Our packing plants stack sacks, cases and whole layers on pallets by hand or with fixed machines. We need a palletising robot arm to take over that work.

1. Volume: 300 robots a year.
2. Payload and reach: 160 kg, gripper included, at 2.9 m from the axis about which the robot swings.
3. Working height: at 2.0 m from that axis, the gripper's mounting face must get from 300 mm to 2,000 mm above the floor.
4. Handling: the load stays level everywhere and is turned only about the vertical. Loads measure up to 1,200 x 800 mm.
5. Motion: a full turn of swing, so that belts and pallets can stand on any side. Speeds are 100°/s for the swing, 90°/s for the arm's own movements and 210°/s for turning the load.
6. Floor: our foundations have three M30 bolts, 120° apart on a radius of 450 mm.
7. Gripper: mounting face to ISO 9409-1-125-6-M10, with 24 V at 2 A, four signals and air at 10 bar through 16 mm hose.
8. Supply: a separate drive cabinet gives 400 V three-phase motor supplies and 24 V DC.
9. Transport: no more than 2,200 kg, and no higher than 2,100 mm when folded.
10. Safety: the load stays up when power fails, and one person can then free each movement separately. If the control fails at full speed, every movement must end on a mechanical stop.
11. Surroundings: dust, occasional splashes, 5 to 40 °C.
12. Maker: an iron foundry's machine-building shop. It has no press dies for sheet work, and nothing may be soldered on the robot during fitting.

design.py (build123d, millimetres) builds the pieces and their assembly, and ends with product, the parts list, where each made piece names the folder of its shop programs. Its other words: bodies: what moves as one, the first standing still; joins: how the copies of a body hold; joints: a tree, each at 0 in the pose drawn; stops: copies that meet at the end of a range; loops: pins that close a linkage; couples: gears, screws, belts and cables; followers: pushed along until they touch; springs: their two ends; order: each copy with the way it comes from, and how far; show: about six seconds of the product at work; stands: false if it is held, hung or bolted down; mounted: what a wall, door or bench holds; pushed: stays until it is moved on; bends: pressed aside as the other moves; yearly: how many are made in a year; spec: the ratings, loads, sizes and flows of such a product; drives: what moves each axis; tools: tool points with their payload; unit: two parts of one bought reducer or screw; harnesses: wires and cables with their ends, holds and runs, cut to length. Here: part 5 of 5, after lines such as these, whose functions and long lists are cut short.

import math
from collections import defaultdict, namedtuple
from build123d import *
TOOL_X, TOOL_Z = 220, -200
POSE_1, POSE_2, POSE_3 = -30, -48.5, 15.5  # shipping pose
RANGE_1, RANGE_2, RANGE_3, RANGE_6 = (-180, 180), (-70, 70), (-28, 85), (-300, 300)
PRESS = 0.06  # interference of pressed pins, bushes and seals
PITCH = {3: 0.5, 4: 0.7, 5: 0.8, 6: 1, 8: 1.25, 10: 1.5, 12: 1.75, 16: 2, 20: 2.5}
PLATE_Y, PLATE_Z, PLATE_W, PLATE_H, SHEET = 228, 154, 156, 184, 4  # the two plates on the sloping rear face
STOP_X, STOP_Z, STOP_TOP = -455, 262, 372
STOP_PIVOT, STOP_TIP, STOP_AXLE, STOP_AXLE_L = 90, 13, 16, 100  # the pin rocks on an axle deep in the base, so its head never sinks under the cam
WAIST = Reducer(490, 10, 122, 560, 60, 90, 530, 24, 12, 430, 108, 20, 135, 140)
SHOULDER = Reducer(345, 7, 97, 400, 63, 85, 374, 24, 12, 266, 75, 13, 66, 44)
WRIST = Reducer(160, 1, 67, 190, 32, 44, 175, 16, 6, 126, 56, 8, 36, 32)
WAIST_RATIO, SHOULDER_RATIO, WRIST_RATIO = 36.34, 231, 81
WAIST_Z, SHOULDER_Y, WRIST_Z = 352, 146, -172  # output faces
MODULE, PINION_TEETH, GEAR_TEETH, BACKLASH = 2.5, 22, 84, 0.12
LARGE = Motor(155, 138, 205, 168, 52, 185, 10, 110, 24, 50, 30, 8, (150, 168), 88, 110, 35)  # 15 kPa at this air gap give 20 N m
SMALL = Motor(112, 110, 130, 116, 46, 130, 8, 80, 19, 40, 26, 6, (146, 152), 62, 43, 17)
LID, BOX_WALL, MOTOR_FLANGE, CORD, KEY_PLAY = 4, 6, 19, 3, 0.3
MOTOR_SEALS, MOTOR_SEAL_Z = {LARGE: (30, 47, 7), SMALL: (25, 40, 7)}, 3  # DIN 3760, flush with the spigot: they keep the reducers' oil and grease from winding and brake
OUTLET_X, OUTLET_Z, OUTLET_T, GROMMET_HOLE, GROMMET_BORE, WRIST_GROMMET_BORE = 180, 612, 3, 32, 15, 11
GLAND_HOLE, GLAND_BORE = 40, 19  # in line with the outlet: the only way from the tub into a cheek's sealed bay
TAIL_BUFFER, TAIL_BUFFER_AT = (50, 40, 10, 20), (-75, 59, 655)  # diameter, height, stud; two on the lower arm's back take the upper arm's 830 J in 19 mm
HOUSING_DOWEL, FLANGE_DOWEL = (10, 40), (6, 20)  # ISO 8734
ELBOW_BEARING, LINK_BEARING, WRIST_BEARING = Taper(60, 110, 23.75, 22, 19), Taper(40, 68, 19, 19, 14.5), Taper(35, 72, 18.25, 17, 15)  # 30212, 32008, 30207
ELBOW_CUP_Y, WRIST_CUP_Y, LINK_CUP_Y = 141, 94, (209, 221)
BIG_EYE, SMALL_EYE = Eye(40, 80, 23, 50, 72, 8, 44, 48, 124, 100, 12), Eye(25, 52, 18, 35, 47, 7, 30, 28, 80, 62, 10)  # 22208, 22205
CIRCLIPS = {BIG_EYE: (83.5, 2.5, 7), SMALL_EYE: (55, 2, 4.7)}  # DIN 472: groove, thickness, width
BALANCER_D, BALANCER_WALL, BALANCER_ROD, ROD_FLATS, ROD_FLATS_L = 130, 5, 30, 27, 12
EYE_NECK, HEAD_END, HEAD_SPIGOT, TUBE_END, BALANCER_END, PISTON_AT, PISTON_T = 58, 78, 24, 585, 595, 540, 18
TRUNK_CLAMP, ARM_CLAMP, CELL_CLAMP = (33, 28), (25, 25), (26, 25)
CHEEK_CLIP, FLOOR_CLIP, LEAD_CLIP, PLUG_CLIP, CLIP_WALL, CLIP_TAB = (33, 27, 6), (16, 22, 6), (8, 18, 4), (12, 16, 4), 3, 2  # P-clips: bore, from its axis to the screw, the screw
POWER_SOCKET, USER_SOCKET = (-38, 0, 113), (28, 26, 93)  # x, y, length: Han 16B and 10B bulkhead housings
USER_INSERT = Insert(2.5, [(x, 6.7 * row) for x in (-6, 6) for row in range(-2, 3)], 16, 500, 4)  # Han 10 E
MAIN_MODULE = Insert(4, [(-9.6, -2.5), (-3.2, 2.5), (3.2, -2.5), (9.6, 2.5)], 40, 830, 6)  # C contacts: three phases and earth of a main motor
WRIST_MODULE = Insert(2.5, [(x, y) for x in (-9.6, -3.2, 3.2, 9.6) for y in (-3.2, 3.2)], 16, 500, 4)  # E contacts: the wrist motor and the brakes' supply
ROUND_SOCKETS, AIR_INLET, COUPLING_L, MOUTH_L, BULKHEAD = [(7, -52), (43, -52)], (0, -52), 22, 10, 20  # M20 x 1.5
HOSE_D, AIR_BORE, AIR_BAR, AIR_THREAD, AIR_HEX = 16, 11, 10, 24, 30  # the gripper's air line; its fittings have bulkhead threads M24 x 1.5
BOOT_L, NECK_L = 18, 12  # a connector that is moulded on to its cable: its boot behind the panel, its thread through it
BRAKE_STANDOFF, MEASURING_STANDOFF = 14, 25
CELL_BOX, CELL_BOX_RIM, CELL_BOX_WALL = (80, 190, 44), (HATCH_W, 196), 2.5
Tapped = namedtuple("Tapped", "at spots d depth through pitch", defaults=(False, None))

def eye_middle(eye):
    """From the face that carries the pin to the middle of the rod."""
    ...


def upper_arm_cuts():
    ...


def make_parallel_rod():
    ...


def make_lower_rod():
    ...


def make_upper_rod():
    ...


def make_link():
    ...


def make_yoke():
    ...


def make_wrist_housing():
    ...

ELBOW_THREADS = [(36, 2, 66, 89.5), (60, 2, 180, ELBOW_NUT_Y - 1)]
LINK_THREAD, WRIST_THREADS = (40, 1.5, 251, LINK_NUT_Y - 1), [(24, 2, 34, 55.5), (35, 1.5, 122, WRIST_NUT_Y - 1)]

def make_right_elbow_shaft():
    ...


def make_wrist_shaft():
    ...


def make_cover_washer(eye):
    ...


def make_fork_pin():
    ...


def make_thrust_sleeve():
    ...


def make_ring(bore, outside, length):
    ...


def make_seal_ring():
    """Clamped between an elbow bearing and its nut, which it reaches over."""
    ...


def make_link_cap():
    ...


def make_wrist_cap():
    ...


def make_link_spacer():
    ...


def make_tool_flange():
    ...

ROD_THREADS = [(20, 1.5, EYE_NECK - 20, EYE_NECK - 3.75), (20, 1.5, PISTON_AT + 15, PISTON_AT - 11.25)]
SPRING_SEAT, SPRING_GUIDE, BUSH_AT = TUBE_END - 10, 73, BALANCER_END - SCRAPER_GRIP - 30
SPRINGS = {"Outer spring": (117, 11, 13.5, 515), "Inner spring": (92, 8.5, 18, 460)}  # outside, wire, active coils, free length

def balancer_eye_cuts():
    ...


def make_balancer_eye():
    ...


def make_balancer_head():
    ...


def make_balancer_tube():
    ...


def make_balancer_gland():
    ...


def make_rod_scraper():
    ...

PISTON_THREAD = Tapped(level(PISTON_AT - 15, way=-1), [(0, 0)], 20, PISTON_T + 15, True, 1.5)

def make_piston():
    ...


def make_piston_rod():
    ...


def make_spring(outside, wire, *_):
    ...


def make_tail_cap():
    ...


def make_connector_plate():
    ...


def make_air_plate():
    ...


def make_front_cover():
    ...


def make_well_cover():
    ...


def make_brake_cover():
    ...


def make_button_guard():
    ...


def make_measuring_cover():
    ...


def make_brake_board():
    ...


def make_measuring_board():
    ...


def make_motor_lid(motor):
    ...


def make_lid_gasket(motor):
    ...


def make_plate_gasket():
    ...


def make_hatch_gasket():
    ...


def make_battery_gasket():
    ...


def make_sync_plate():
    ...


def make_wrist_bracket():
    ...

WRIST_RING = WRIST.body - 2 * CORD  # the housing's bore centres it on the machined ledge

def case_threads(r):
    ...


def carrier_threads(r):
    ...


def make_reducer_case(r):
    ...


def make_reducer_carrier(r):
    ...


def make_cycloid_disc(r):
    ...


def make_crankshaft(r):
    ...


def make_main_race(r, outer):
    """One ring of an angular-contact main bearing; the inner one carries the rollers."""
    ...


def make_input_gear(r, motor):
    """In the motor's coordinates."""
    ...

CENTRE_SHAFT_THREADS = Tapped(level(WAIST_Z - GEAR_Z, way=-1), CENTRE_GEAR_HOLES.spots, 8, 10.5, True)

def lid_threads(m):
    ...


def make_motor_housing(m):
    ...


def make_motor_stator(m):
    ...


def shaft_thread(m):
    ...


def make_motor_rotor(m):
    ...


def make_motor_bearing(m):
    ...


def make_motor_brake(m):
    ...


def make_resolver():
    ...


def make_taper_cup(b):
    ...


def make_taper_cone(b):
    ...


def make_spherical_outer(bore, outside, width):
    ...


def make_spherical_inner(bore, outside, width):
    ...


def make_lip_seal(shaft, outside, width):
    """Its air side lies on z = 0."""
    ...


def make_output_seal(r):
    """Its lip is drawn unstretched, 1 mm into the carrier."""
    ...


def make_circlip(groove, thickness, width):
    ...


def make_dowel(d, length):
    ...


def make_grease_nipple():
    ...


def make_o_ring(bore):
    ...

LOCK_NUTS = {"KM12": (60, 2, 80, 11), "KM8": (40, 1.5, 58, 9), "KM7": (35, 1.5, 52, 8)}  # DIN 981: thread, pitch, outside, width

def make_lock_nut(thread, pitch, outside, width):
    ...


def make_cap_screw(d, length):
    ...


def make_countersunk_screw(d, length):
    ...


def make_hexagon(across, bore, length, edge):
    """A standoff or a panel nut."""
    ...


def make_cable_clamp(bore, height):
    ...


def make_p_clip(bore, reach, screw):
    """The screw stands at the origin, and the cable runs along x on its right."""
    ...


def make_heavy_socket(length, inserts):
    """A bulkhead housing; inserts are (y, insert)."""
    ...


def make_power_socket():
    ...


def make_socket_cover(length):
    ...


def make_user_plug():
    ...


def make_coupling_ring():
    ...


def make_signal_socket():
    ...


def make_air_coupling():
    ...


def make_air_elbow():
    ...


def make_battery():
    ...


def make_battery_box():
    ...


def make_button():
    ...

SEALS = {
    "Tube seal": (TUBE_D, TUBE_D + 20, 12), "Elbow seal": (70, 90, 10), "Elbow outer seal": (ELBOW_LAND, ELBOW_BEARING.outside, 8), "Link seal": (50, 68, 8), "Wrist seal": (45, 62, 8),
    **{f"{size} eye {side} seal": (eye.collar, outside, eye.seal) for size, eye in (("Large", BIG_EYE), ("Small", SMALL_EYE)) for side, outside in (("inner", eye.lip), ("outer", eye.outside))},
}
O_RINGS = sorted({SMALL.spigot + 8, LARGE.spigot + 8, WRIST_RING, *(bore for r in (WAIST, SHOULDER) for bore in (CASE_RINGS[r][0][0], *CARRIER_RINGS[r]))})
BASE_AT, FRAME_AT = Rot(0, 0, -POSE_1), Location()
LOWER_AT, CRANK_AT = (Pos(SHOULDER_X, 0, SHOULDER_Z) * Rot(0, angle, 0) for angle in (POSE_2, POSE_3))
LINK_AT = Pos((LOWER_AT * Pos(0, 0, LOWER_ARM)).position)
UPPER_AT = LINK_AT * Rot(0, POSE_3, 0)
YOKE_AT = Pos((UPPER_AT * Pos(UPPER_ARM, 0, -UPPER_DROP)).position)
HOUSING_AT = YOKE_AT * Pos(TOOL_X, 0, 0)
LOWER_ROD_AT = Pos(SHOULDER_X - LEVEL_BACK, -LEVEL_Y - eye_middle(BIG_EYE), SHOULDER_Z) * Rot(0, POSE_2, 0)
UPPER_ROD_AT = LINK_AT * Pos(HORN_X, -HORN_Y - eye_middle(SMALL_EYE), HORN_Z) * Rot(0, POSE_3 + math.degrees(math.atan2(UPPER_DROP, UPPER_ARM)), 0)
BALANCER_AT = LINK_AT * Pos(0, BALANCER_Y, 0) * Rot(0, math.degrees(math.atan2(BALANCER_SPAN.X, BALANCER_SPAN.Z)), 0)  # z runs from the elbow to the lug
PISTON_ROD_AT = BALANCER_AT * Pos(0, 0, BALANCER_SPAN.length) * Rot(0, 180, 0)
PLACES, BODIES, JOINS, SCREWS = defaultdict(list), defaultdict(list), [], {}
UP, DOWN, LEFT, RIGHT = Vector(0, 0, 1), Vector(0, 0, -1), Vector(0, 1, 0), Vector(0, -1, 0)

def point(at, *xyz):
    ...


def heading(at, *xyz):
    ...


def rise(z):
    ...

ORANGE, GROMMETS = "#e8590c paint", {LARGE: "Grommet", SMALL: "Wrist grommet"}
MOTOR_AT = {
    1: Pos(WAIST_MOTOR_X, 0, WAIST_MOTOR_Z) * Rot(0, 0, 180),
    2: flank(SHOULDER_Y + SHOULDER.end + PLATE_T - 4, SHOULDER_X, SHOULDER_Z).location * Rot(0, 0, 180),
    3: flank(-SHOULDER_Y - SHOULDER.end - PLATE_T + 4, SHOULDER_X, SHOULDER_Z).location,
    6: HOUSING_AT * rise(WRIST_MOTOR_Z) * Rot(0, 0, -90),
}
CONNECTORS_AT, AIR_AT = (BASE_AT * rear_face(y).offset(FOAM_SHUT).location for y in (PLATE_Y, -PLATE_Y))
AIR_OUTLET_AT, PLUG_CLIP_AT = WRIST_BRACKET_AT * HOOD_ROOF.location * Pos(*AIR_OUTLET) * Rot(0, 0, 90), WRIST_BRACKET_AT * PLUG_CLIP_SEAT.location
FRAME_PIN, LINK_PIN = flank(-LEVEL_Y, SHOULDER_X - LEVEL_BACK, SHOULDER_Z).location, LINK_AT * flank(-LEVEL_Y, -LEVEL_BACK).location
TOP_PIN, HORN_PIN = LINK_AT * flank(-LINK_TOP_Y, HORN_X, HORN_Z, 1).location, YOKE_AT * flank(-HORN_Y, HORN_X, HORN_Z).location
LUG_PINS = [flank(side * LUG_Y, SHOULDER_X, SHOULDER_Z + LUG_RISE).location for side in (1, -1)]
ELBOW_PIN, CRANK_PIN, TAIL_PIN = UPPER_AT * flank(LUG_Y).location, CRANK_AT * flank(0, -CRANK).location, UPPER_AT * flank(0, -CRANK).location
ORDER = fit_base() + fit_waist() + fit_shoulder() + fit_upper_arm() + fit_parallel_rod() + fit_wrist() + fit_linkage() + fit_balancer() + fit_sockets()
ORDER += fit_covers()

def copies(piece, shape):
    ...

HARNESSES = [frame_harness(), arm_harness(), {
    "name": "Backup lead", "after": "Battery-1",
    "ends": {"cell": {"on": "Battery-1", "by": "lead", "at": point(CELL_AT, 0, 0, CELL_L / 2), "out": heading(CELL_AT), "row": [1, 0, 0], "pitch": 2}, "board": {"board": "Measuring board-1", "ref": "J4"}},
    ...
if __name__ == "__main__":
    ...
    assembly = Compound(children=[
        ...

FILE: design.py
        *copies("Seal ring", make_seal_ring()),  # Seal ring
        *copies("Lock nut KM12", make_lock_nut(*LOCK_NUTS["KM12"])),  # Lock nut KM12
        *copies("Elbow outer seal", make_lip_seal(*SEALS["Elbow outer seal"])),  # Elbow outer seal
        *copies("Grease nipple", make_grease_nipple()),  # Grease nipple
        *copies("Right elbow shaft", make_right_elbow_shaft()),  # Right elbow shaft
        *copies("Parallel rod", make_parallel_rod()),  # Parallel rod
        *copies("Large eye inner seal", make_lip_seal(*SEALS["Large eye inner seal"])),  # Large eye inner seal
        *copies("Large eye bearing outer", make_spherical_outer(*BIG_EYE[:3])),  # Large eye bearing outer
        *copies("Large eye bearing inner", make_spherical_inner(*BIG_EYE[:3])),  # Large eye bearing inner
        *copies("Large circlip", make_circlip(*CIRCLIPS[BIG_EYE])),  # Large circlip
        *copies("Large eye outer seal", make_lip_seal(*SEALS["Large eye outer seal"])),  # Large eye outer seal
        *copies("Fork pin", make_fork_pin()),  # Fork pin
        *copies("Thrust sleeve", make_thrust_sleeve()),  # Thrust sleeve
        *copies("Sunk screw M10x35", make_countersunk_screw(10, 35)),  # Sunk screw M10x35
        *copies("Tail cap", make_tail_cap()),  # Tail cap
        *copies("Screw M12x40", make_cap_screw(12, 40)),  # Screw M12x40
        *copies("Yoke", make_yoke()),  # Yoke
        *copies("Sync plate", make_sync_plate()),  # Sync plate
        *copies("Screw M4x8", make_cap_screw(4, 8)),  # Screw M4x8
        *copies("Wrist shaft", make_wrist_shaft()),  # Wrist shaft
        *copies("Wrist seal", make_lip_seal(*SEALS["Wrist seal"])),  # Wrist seal
        *copies("Wrist bearing cup", make_taper_cup(WRIST_BEARING)),  # Wrist bearing cup
        *copies("Wrist bearing cone", make_taper_cone(WRIST_BEARING)),  # Wrist bearing cone
        *copies("Lock nut KM7", make_lock_nut(*LOCK_NUTS["KM7"])),  # Lock nut KM7
        *copies("Wrist cap", make_wrist_cap()),  # Wrist cap
        *copies("Wrist housing", make_wrist_housing()),  # Wrist housing
        *copies("Housing dowel", make_dowel(*HOUSING_DOWEL)),  # Housing dowel
        *copies("Screw M8x45", make_cap_screw(8, 45)),  # Screw M8x45
        *copies("O-ring 154", make_o_ring(WRIST_RING)),  # O-ring 154
        *copies("Wrist reducer case", make_reducer_case(WRIST)),  # Wrist reducer case
        *copies("Wrist reducer carrier", make_reducer_carrier(WRIST)),  # Wrist reducer carrier
        *copies("Wrist main bearing outer", make_main_race(WRIST, True)),  # Wrist main bearing outer
        *copies("Wrist main bearing inner", make_main_race(WRIST, False)),  # Wrist main bearing inner
        *copies("Wrist output seal", make_output_seal(WRIST)),  # Wrist output seal
        *copies("Wrist cycloid disc", make_cycloid_disc(WRIST)),  # Wrist cycloid disc
        *copies("Wrist crankshaft", make_crankshaft(WRIST)),  # Wrist crankshaft
        *copies("Screw M6x25", make_cap_screw(6, 25)),  # Screw M6x25
        *copies("Flange dowel", make_dowel(*FLANGE_DOWEL)),  # Flange dowel
        *copies("Tool flange", make_tool_flange()),  # Tool flange
        *copies("Screw M12x20", make_cap_screw(12, 20)),  # Screw M12x20
        *copies("Wrist input gear", make_input_gear(WRIST, SMALL)),  # Wrist input gear
        *copies("Screw M6x20", make_cap_screw(6, 20)),  # Screw M6x20
        *copies("Wrist motor housing", make_motor_housing(SMALL)),  # Wrist motor housing
        *copies("Wrist motor stator", make_motor_stator(SMALL)),  # Wrist motor stator
        *copies("Wrist motor rotor", make_motor_rotor(SMALL)),  # Wrist motor rotor
        *copies("Wrist motor bearing", make_motor_bearing(SMALL)),  # Wrist motor bearing
        *copies("Wrist motor brake", make_motor_brake(SMALL)),  # Wrist motor brake
        *copies("Wrist motor resolver", make_resolver()),  # Wrist motor resolver
        *copies("Wrist motor seal", make_lip_seal(*MOTOR_SEALS[SMALL])),  # Wrist motor seal
        *copies("O-ring 88", make_o_ring(88)),  # O-ring 88
        *copies("Screw M8x30", make_cap_screw(8, 30)),  # Screw M8x30
        *copies("Upper rod", make_upper_rod()),  # Upper rod
        *copies("Small eye inner seal", make_lip_seal(*SEALS["Small eye inner seal"])),  # Small eye inner seal
        *copies("Small eye bearing outer", make_spherical_outer(*SMALL_EYE[:3])),  # Small eye bearing outer
        *copies("Small eye bearing inner", make_spherical_inner(*SMALL_EYE[:3])),  # Small eye bearing inner
        *copies("Small circlip", make_circlip(*CIRCLIPS[SMALL_EYE])),  # Small circlip
        *copies("Small eye outer seal", make_lip_seal(*SEALS["Small eye outer seal"])),  # Small eye outer seal
        *copies("Link", make_link()),  # Link
        *copies("Link bearing cup", make_taper_cup(LINK_BEARING)),  # Link bearing cup
        *copies("Link bearing cone", make_taper_cone(LINK_BEARING)),  # Link bearing cone
        *copies("Link seal", make_lip_seal(*SEALS["Link seal"])),  # Link seal
        *copies("Link spacer", make_link_spacer()),  # Link spacer
        *copies("Small cover washer", make_cover_washer(SMALL_EYE)),  # Small cover washer
        *copies("Sunk screw M10x90", make_countersunk_screw(10, 90)),  # Sunk screw M10x90
        *copies("Lock nut KM8", make_lock_nut(*LOCK_NUTS["KM8"])),  # Lock nut KM8
        *copies("Link cap", make_link_cap()),  # Link cap
        *copies("Lower rod", make_lower_rod()),  # Lower rod
        *copies("Large cover washer", make_cover_washer(BIG_EYE)),  # Large cover washer
        *copies("Sunk screw M12x120", make_countersunk_screw(12, 120)),  # Sunk screw M12x120
        *copies("Balancer tube", make_balancer_tube()),  # Balancer tube
        *copies("Balancer gland", make_balancer_gland()),  # Balancer gland
        *copies("Rod bush", make_ring(BALANCER_ROD + 0.08, 36 + PRESS, 30)),  # Rod bush
        *copies("Rod scraper", make_rod_scraper()),  # Rod scraper
        *copies("Outer spring", make_spring(*SPRINGS["Outer spring"])),  # Outer spring
        *copies("Inner spring", make_spring(*SPRINGS["Inner spring"])),  # Inner spring
        *copies("Piston rod", make_piston_rod()),  # Piston rod
        *copies("Piston", make_piston()),  # Piston
        *copies("Balancer head", make_balancer_head()),  # Balancer head
        *copies("Balancer eye", make_balancer_eye()),  # Balancer eye
        *copies("Connector plate", make_connector_plate()),  # Connector plate
        *copies("Signal socket", make_signal_socket()),  # Signal socket
        *copies("Panel nut", make_hexagon(24, BULKHEAD, 3, 1)),  # Panel nut
        *copies("Power socket", make_power_socket()),  # Power socket
        *copies("Power socket cover", make_socket_cover(POWER_SOCKET[2])),  # Power socket cover
        *copies("User socket", make_heavy_socket(USER_SOCKET[2], [(0, USER_INSERT)])),  # User socket
        *copies("User socket cover", make_socket_cover(USER_SOCKET[2])),  # User socket cover
        *copies("Air plate", make_air_plate()),  # Air plate
        *copies("Air coupling", make_air_coupling()),  # Air coupling
        *copies("Air elbow", make_air_elbow()),  # Air elbow
        *copies("Air nut", make_hexagon(AIR_HEX, AIR_THREAD, 5, 1)),  # Air nut
        *copies("Brake cover", make_brake_cover()),  # Brake cover
        *copies("Button", make_button()),  # Button
        *copies("Button nut", make_hexagon(14, 12, 3, 0.5)),  # Button nut
        *copies("Button guard", make_button_guard()),  # Button guard
        *copies("Standoff 14", make_hexagon(5.5, 3, BRAKE_STANDOFF, 0.4)),  # Standoff 14
        *copies("Screw M3x8", make_cap_screw(3, 8)),  # Screw M3x8
        *copies("Brake board", make_brake_board()),  # Brake board
        *copies("Measuring cover", make_measuring_cover()),  # Measuring cover
        *copies("Cell clamp", make_cable_clamp(*CELL_CLAMP)),  # Cell clamp
        *copies("Standoff 25", make_hexagon(5.5, 3, 25, 0.44)),  # Standoff 25
        *copies("Measuring board", make_measuring_board()),  # Measuring board
        *copies("Battery", make_battery()),  # Battery
        *copies("Plate gasket", make_plate_gasket()),  # Plate gasket
        *copies("Hatch gasket", make_hatch_gasket()),  # Hatch gasket
        *copies("Screw M6x16", make_cap_screw(6, 16)),  # Screw M6x16
        *copies("Battery gasket", make_battery_gasket()),  # Battery gasket
        *copies("Battery box", make_battery_box()),  # Battery box
        *copies("Main lid gasket", make_lid_gasket(LARGE)),  # Main lid gasket
        *copies("Main motor lid", make_motor_lid(LARGE)),  # Main motor lid
        *copies("Screw M4x12", make_cap_screw(4, 12)),  # Screw M4x12
        *copies("Well cover", make_well_cover()),  # Well cover
        *copies("Front cover", make_front_cover()),  # Front cover
        *copies("Wrist lid gasket", make_lid_gasket(SMALL)),  # Wrist lid gasket
        *copies("Wrist motor lid", make_motor_lid(SMALL)),  # Wrist motor lid
        *copies("Wrist bracket", make_wrist_bracket()),  # Wrist bracket
        *copies("Lead clip", make_p_clip(*LEAD_CLIP)),  # Lead clip
        *copies("Plug clip", make_p_clip(*PLUG_CLIP)),  # Plug clip
        *copies("Nut M4", make_hexagon(7, 4, 3.2, 0.5)),  # Nut M4
        *copies("User plug", make_user_plug()),  # User plug
        *copies("User plug ring", make_coupling_ring()),  # User plug ring
        *copies("Screw M4x16", make_cap_screw(4, 16)),  # Screw M4x16
    ])


def thread(male, d, pitch, start, end):
    return {"male": male, "d": d, "pitch": pitch, "from": [0, 0, start], "to": [0, 0, end]}


def tapped(features):
    return [{"male": False, "d": f.d, "pitch": f.pitch or PITCH[f.d], "from": point(f.at.location, x, y, 0), "to": point(f.at.location, x, y, -f.depth)} for f in features if isinstance(f, Tapped) for x, y in f.spots]


def made(names, material, finish, threads=()):
    return {name: {"folder": name.lower().replace(" ", "_"), "material": material, "finish": finish, **({"threads": list(threads)} if threads else {})} for name in names.split(", ")}


def males(threads):
    return [thread(True, *t) for t in threads]


def bought(what, material, finish, grams=None, threads=()):
    return {"bought": what, "material": material, "finish": finish, **({"grams": grams} if grams else {}), **({"threads": list(threads)} if threads else {})}


CORDSET = "round cable connector, 8 pins and screen, 4 A, overmoulded on its cable with a strain-relief boot, IP67"
MAIN_CONTACTS, WRIST_CONTACTS = (f"{len(m.spots)} crimp contacts {m.volts} V {m.amps} A up to {m.mm2} mm2" for m in (MAIN_MODULE, WRIST_MODULE))
POWER_CONNECTOR = f"heavy-duty modular bulkhead connector, size 16B, three modules of {MAIN_CONTACTS} and one of {WRIST_CONTACTS}, in a hinged frame with earth, with screen frame, lever and cover"
WAIST_UNIT = "hollow cycloidal reducer, size 500C, 36.34:1, 4900 N m, with its main bearings and those of its centre shaft"
IRON, SHAFT_STEEL, BEARING_STEEL = "ductile iron", "alloy steel 42CrMo4", "bearing steel 100Cr6"


def reducer_pieces(name, r, what, drive):
    return {
        f"{name} reducer case": bought(what, IRON, ORANGE, threads=tapped(case_threads(r))),
        f"{name} reducer carrier": bought(what, IRON, "ground steel", threads=tapped(carrier_threads(r))),
        **{f"{name} {part}": bought(what, BEARING_STEEL, "ground steel") for part in ("main bearing outer", "main bearing inner", "cycloid disc", "crankshaft")},
        f"{name} output seal": bought(what, "rubber NBR", "black rubber"),
        f"{name} {drive}": bought(what, BEARING_STEEL, "ground steel", threads=tapped([CENTRE_SHAFT_THREADS] * (r is WAIST))),
    }


def motor_pieces(name, m, what, housing, stator, rotor, brake):
    return {
        f"{name} motor housing": bought(what, "aluminium A380", ORANGE, housing, tapped(lid_threads(m))),
        f"{name} motor stator": bought(what, "electrical steel M270-35A", "copper", stator),
        f"{name} motor rotor": bought(what, "steel C45", "ground steel", rotor, tapped(shaft_thread(m))),
        f"{name} motor bearing": bought(what, BEARING_STEEL, "ground steel", 8 * m.shaft),
        f"{name} motor brake": bought(what, "steel C45", "blackened steel", brake),
        f"{name} motor resolver": bought(what, "electrical steel M270-35A", "zinc steel", 150),
        f"{name} motor seal": bought(what, "rubber NBR", "black rubber"),
    }


def bearing_pieces(name, what, rings=("outer", "inner")):
    return {f"{name} bearing {ring}": bought(what, BEARING_STEEL, "ground steel") for ring in rings}


PIECES = {
    **made("Base, Frame, Lower arm, Crank, Parallel rod, Lower rod, Upper rod, Link, Yoke, Wrist housing, Motor plate", IRON, ORANGE),
    **made("Upper arm", IRON, ORANGE, tapped(upper_arm_cuts())),
    **made("Counterweight", "cast iron", ORANGE),
    **made("Left elbow shaft", SHAFT_STEEL, "ground steel", males(ELBOW_THREADS)),
    **made("Right elbow shaft", SHAFT_STEEL, "ground steel", males([*ELBOW_THREADS, LINK_THREAD])),
    **made("Wrist shaft", SHAFT_STEEL, "ground steel", males(WRIST_THREADS)),
    **made("Large pin, Small pin, Fork pin, Thrust sleeve, Tail cap", SHAFT_STEEL, ORANGE),
    **made("Large cover washer, Small cover washer, Link cap, Wrist cap", "steel C45", ORANGE),
    **made("Link spacer, Pinion washer, Tool flange", "steel C45", "blackened steel"),
    **made("Stop pin", SHAFT_STEEL, "zinc steel"),
    **made("Cable tube", "structural steel S355", "ground steel"),
    **made("Seal ring, Crank stub", "steel C45", "ground steel"),
    **made("Centre gear, Pinion", "case-hardening steel 16MnCr5", "ground steel"),
    **made("Rod scraper, Button guard", "acetal (POM)", "black plastic"),
    **made("Balancer tube, Balancer gland, Cable bracket, Wrist bracket", "structural steel S355", ORANGE),
    **made("Balancer head", "structural steel S355", ORANGE, males(ROD_THREADS[:1])),
    **made("Balancer eye", "steel C45", ORANGE, tapped(balancer_eye_cuts())),
    **made("Piston", "cast iron", "cast iron", tapped([PISTON_THREAD])),
    **made("Piston rod", "steel C45", "chrome", males(ROD_THREADS)),
    **made("Outer spring, Inner spring", "spring steel", "blackened steel"),
    **made("Connector plate, Air plate, Bottom plate, Well cover, Front cover, Brake cover, Measuring cover, Outlet plate, Long keeper, Short keeper, Stiff keeper, Bearing retainer, Junction bracket", "mild steel S235", ORANGE),
    **made("Sync plate", "mild steel S235", "zinc steel"),
    **made("Main motor lid, Wrist motor lid", "aluminium 5052-H32", ORANGE),
    **made("Bellows plate", "mild steel S235", "blackened steel"),
    **made("Long buffer, Short buffer, Stiff buffer", "TPU", "black rubber"),  # 95 Shore A
    **made("Stop bellows, Main lid gasket, Wrist lid gasket, Hatch gasket, Battery gasket", "rubber NBR", "black rubber"),
    **made("Plate gasket", "foam", "black rubber"),  # closed-cell EPDM
    **made("Measuring board, Brake board", "FR4", "green"),
    **reducer_pieces("Waist", WAIST, WAIST_UNIT, "centre shaft"),
    "Waist centre bearing": bought(WAIST_UNIT, BEARING_STEEL, "ground steel"),
    **reducer_pieces("Shoulder", SHOULDER, "cycloidal reducer, size 410F, 231:1, 4000 N m, with its main bearings", "input gear"),
    **reducer_pieces("Wrist", WRIST, "cycloidal reducer, size 40E, 81:1, 410 N m, greased, with its main bearings", "input gear"),
    **motor_pieces("Main", LARGE, "AC servo motor 400 V 5 kW, 20 N m at 2400 rpm, 55 N m peak, 3500 rpm at most, with shaft seal, 24 V brake, resolver and PTC", 5200, 5900, 4400, 2400),
    **motor_pieces("Wrist", SMALL, "AC servo motor 400 V 1.4 kW, 5 N m, 15 N m peak, 3000 rpm, with shaft seal, 24 V brake, resolver and PTC", 2200, 1600, 950, 420),
    **bearing_pieces("Elbow", "taper roller bearing 30212, 60 x 110 x 23.75", ("cup", "cone")),
    **bearing_pieces("Link", "taper roller bearing 32008, 40 x 68 x 19", ("cup", "cone")),
    **bearing_pieces("Wrist", "taper roller bearing 30207, 35 x 72 x 18.25", ("cup", "cone")),
    **bearing_pieces("Large eye", "spherical roller bearing 22208 C3, 40 x 80 x 23"),
    **bearing_pieces("Small eye", "spherical roller bearing 22205 C3, 25 x 52 x 18"),
    **bearing_pieces("Crank", "sealed spherical roller bearing BS2-2216-2RS C4, 80 x 140 x 40"),
    **{name: bought("rotary shaft seal {} x {} x {}, type A, nbr".format(*size), "rubber NBR", "black rubber") for name, size in SEALS.items()},
    **{f"O-ring {bore}": {"bought": f"ORING {bore}x{CORD}"} for bore in O_RINGS},
    **{f"Lock nut {name}": bought(f"lock nut {name}, DIN 981, M{d}x{pitch}, with locking insert", "steel C45", "blackened steel", threads=[thread(False, d, pitch, 0, width)]) for name, (d, pitch, _, width) in LOCK_NUTS.items()},
    **{f"Standoff {length}": bought(f"hexagon standoff M3 x {length}, female-female, 5.5 across flats, brass", "brass", "brass", threads=[thread(False, 3, 0.5, 0, length)]) for length in (BRAKE_STANDOFF, MEASURING_STANDOFF)},
    **{name: bought(f"two-piece rubber-lined clip {size[0]} mm with M6 boss", "mild steel S235", "zinc steel", 35, [thread(False, 6, 1, 0, 10.5)]) for name, size in (("Cable clamp", ARM_CLAMP), ("Trunk clamp", TRUNK_CLAMP), ("Cell clamp", CELL_CLAMP))},
    "Tail buffer": bought("polyurethane bump stop {} x {}, 95 Shore A, with bonded stud M{} x {}".format(*TAIL_BUFFER), "TPU", "#e8590c plastic", 135, [thread(True, TAIL_BUFFER[2], PITCH[TAIL_BUFFER[2]], 0, -TAIL_BUFFER[3])]),
    "Rod bush": bought("sintered bronze bush 30 x 36 x 30", "sintered bronze", "bronze"),
    "Stop axle": bought(f"hardened dowel pin with drawing thread ISO 8735 {STOP_AXLE} m6 x {STOP_AXLE_L}", BEARING_STEEL, "ground steel"),
    **{name: bought("hardened dowel pin ISO 8734 {} m6 x {}".format(*size), BEARING_STEEL, "ground steel") for name, size in (("Housing dowel", HOUSING_DOWEL), ("Flange dowel", FLANGE_DOWEL))},
    **{f"{size} circlip": {**bought(f"bore circlip DIN 472 {eye.outside} x {CIRCLIPS[eye][1]}", "spring steel", "blackened steel"), "flexible": True} for size, eye in (("Large", BIG_EYE), ("Small", SMALL_EYE))},
    "Grease nipple": bought("grease nipple DIN 71412 A, M6", "mild steel S235", "zinc steel", 3, [thread(True, 6, 1, 0, -5.5)]),
    **{name: bought("taper pipe plug DIN906 M20x1.5, steel, hexagon socket 10, coated with sealant", "mild steel S235", ORANGE, 20, [thread(True, 20, 1.5, 0, -10)]) for name in ("Drain plug", "Axle plug")},
    "Dipstick": bought("oil filler plug M20x1.5 with sealing ring, breather valve and dipstick", "brass", "brass", threads=[thread(True, 20, 1.5, 0, -12)]),
    "Core plug": bought("blanking plug for an 80 mm hole", "rubber EPDM", "black rubber"),
    "Oil plug": bought("taper pipe plug DIN906 M10x1, steel, hexagon socket 5, coated with sealant", "mild steel S235", ORANGE, 4, [thread(True, 10, 1, 0, -8)]),
    **{name: bought(f"split multi-cable grommet for a {hole} mm hole, {bores} bores for cables of 3.5 to 6.5 mm, with blanking pins, IP65", "rubber NBR", "black rubber") for name, hole, bores in (("Grommet", GROMMET_HOLE, "six"), ("Wrist grommet", GROMMET_HOLE, "three"), ("Bay gland", GLAND_HOLE, "nine"))},
    **{name: bought(f"rubber-lined P-clip {size[0]} mm for an M{size[2]} screw", "mild steel S235", "zinc steel", size[0]) for name, size in (("Cheek clip", CHEEK_CLIP), ("Floor clip", FLOOR_CLIP), ("Lead clip", LEAD_CLIP), ("Plug clip", PLUG_CLIP))},
    **{f"Power socket{part}": bought(POWER_CONNECTOR, "aluminium A380", "grey paint", grams) for part, grams in (("", 210), (" cover", 40))},
    **{f"User socket{part}": bought("heavy-duty bulkhead connector, size 10B, 10 pins and earth, 500 V 16 A, with lever and cover", "aluminium A380", "grey paint", grams) for part, grams in (("", 160), (" cover", 30))},
    "Signal socket": bought("M23 panel socket, 12 removable crimp contacts, 8 A", "brass", "nickel", 60, [thread(True, BULKHEAD, 1.5, 0, -14)]),
    "User plug": bought(CORDSET, "PA6", "yellow plastic", 32),
    "User plug ring": bought(CORDSET, "PA6", "black plastic"),
    "Junction socket": bought("M17 rear-mounting panel socket, overmoulded on its cables, with coded insert, 630 V, IP67", "brass", "nickel", 45, [thread(True, BULKHEAD, 1.5, 0, NECK_L)]),
    "Air coupling": bought(f"push-in bulkhead air coupling for {HOSE_D} mm hose, 16 bar", "brass", "nickel", 115, [thread(True, AIR_THREAD, 1.5, 0, -14)]),
    "Air elbow": bought(f"push-in bulkhead elbow fitting for {HOSE_D} mm air hose, 16 bar", "brass", "nickel", 165, [thread(True, AIR_THREAD, 1.5, 0, 14)]),
    "Air nut": bought("back nut of a bulkhead air fitting, M24x1.5", "brass", "nickel", threads=[thread(False, AIR_THREAD, 1.5, 0, 5)]),
    "Nut M4": {"bought": "ISO4032 M4"},
    "Panel nut": bought("back nut of a bulkhead connector, M20x1.5", "brass", "nickel", threads=[thread(False, BULKHEAD, 1.5, 0, 3)]),
    "Battery": bought("primary backup cell, size C, 3.6 V 7.7 Ah, fused, sleeved, with leads", "steel", "blue plastic", 55),
    "Battery box": bought("flanged cover box {} x {} x {}".format(*CELL_BOX), "ABS", "black plastic"),
    "Button": bought("panel push button 12 mm, momentary, raised, 2 A 36 V, IP65 with its panel seal", "stainless steel 304", "blackened steel", 6, [thread(True, 12, 0.75, 0, -12)]),
    "Button nut": bought("back nut of a panel button, M12x0.75", "brass", "nickel", 1.1, [thread(False, 12, 0.75, 0, 3)]),
    **SCREWS,
}


def hinge(name, on, moves, at, axis=LEFT, **more):
    return {"name": name, "type": "hinge", "on": on, "moves": moves, "at": point(at), "axis": list(axis), **more}


def about(limits, pose):
    return [limit - pose for limit in limits]


def go(a1, a2, a3, a6, seconds):
    return {"move": {"axis 1": a1 - POSE_1, "axis 2": a2 - POSE_2, "axis 3": a3 - POSE_3, "axis 6": a6}, "seconds": seconds}


product = {
    "name": "Four-axis palletising robot, 160 kg",
    "yearly": 300,
    "pieces": PIECES,
    "bodies": dict(BODIES),
    "joins": JOINS,

    "joints": [
        hinge("axis 1", "base", "frame", rise(WAIST_Z - 60), UP, range=about(RANGE_1, POSE_1)),
        hinge("axis 2", "frame", "lower arm", LOWER_AT, range=about(RANGE_2, POSE_2), after={"axis 3": -POSE_3}),
        hinge("axis 3", "frame", "crank", CRANK_AT, range=about(RANGE_3, POSE_3), after={"axis 2": sum(RANGE_3) / 2 - POSE_2}),
        hinge("elbow", "lower arm", "upper arm", UPPER_AT),
        hinge("wrist pivot", "upper arm", "wrist", YOKE_AT),
        hinge("axis 6", "wrist", "flange", HOUSING_AT * rise(WRIST_Z + 30), UP, range=list(RANGE_6)),
        hinge("crank pin", "crank", "parallel rod", CRANK_PIN),
        hinge("link pivot", "upper arm", "link", LINK_AT * Pos(0, -sum(LINK_CUP_Y) / 2, 0)),
        hinge("lower rod pin", "frame", "lower rod", LOWER_ROD_AT),
        hinge("upper rod pin", "link", "upper rod", UPPER_ROD_AT),
        hinge("balancer pivot", "upper arm", "balancer", BALANCER_AT),
        {"name": "balancer stroke", "type": "slide", "on": "balancer", "moves": "piston", "at": point(BALANCER_AT, 0, 0, TUBE_END), "axis": heading(BALANCER_AT)},
        hinge("centre gear", "frame", "centre gear", rise(WAIST_Z - 60), UP),
        *[hinge(f"rotor {axis}", "wrist" if axis == 6 else "frame", f"rotor {axis}", at * rise(60), LEFT if axis in (2, 3) else UP) for axis, at in MOTOR_AT.items()],
        # the frame's cam tips this pin from 174 degrees on, it stops axis 1 at 182, and the bellows stands it up again
        hinge("stop pin", "base", "stop", BASE_AT * Pos(STOP_X, 0, STOP_PIVOT), heading(BASE_AT, 1, 0, 0), range=[-STOP_TIP, STOP_TIP], holds_by=["Stop bellows-1", "Stop pin-1"]),
    ],
    "stops": [{"joint": "stop pin", "at": way * STOP_TIP, "between": ["Stop pin-1", "Base-1"]} for way in (-1, 1)],
    "followers": [{"joint": "stop pin", "between": ["Stop pin-1", "Frame-1"], "pushed": True}],
    "bends": [["Stop bellows-1", "Stop pin-1"]],
    "loops": [
        {"between": ["parallel rod", "upper arm"], "at": point(TAIL_PIN), "axis": list(LEFT)},
        {"between": ["lower rod", "link"], "at": point(LINK_PIN, 0, 0, eye_middle(BIG_EYE)), "axis": list(LEFT)},
        {"between": ["upper rod", "wrist"], "at": point(HORN_PIN, 0, 0, eye_middle(SMALL_EYE)), "axis": list(LEFT)},
        {"between": ["piston", "frame"], "at": point(LUG_PINS[0], 0, 0, eye_middle(SMALL_EYE)), "axis": list(LEFT)},
    ],
    "couples": [
        {"follows": "centre gear", "drive": "axis 1", "ratio": WAIST_RATIO, "between": ["Waist centre shaft-1", "Waist reducer carrier-1"], "unit": True},
        {"follows": "rotor 1", "drive": "centre gear", "ratio": -GEAR_TEETH / PINION_TEETH, "between": ["Pinion-1", "Centre gear-1"]},
        *[{"follows": f"rotor {axis}", "drive": f"axis {axis}", "ratio": SHOULDER_RATIO, "between": [f"Shoulder input gear-{axis - 1}", f"Shoulder reducer carrier-{axis - 1}"], "unit": True} for axis in (2, 3)],
        {"follows": "rotor 6", "drive": "axis 6", "ratio": WRIST_RATIO, "between": ["Wrist input gear-1", "Wrist reducer carrier-1"], "unit": True},
    ],
    "springs": [{"copy": f"{name}-1", "from": ["balancer", point(BALANCER_AT, 0, 0, SPRING_SEAT)], "to": ["piston", point(PISTON_ROD_AT, 0, 0, PISTON_AT)]} for name in SPRINGS],
    # motor torque x ratio x 0.8 to 0.85; the reducers limit the peak of axes 2 and 3
    # within the 65 degree limit, weight and payload ask 2400 N m of axis 3 and 4250 of axis 2, which the balancer brings to 3200
    "drives": [
        {"joint": "axis 1", "by": ["Main motor stator-1", "Main motor rotor-1"], "rated": 2200, "peak": 6100, "speed": 100, "brake": True},
        *[{"joint": f"axis {axis}", "by": [f"Main motor stator-{axis}", f"Main motor rotor-{axis}"], "rated": 3900, "peak": 9600, "speed": 90, "brake": True} for axis in (2, 3)],
        {"joint": "axis 6", "by": ["Wrist motor stator-1", "Wrist motor rotor-1"], "rated": 320, "peak": 950, "speed": 210, "brake": True},
    ],
    "tools": [{"on": "Tool flange-1", "at": point(HOUSING_AT, 0, 0, TOOL_Z), "payload_kg": 160}],
    "harnesses": HARNESSES,
    "order": ORDER,
    "show": [go(-70, 5, 15, 0, 1), go(-70, 32, 48, 0, 0.8), go(-70, 0, 5, 0, 0.8), go(45, 15, 0, 180, 1.4), go(45, 52, 35, 180, 0.9), go(20, 0, -5, 90, 0.9), go(POSE_1, POSE_2, POSE_3, 0, 1.1)],
    "stands": False,
    "mounted": ["Base-1"],
    "spec": {"grams": 1950000, "mates": [["Tool flange-1", "PCD 125"]],
             "flows": [{"of": "air", "bar": AIR_BAR, "in": point(AIR_AT, *AIR_INLET, COUPLING_L), "out": point(AIR_OUTLET_AT, 0, 0, COUPLING_L - 2 * SHEET), "bore": AIR_BORE}]},
}
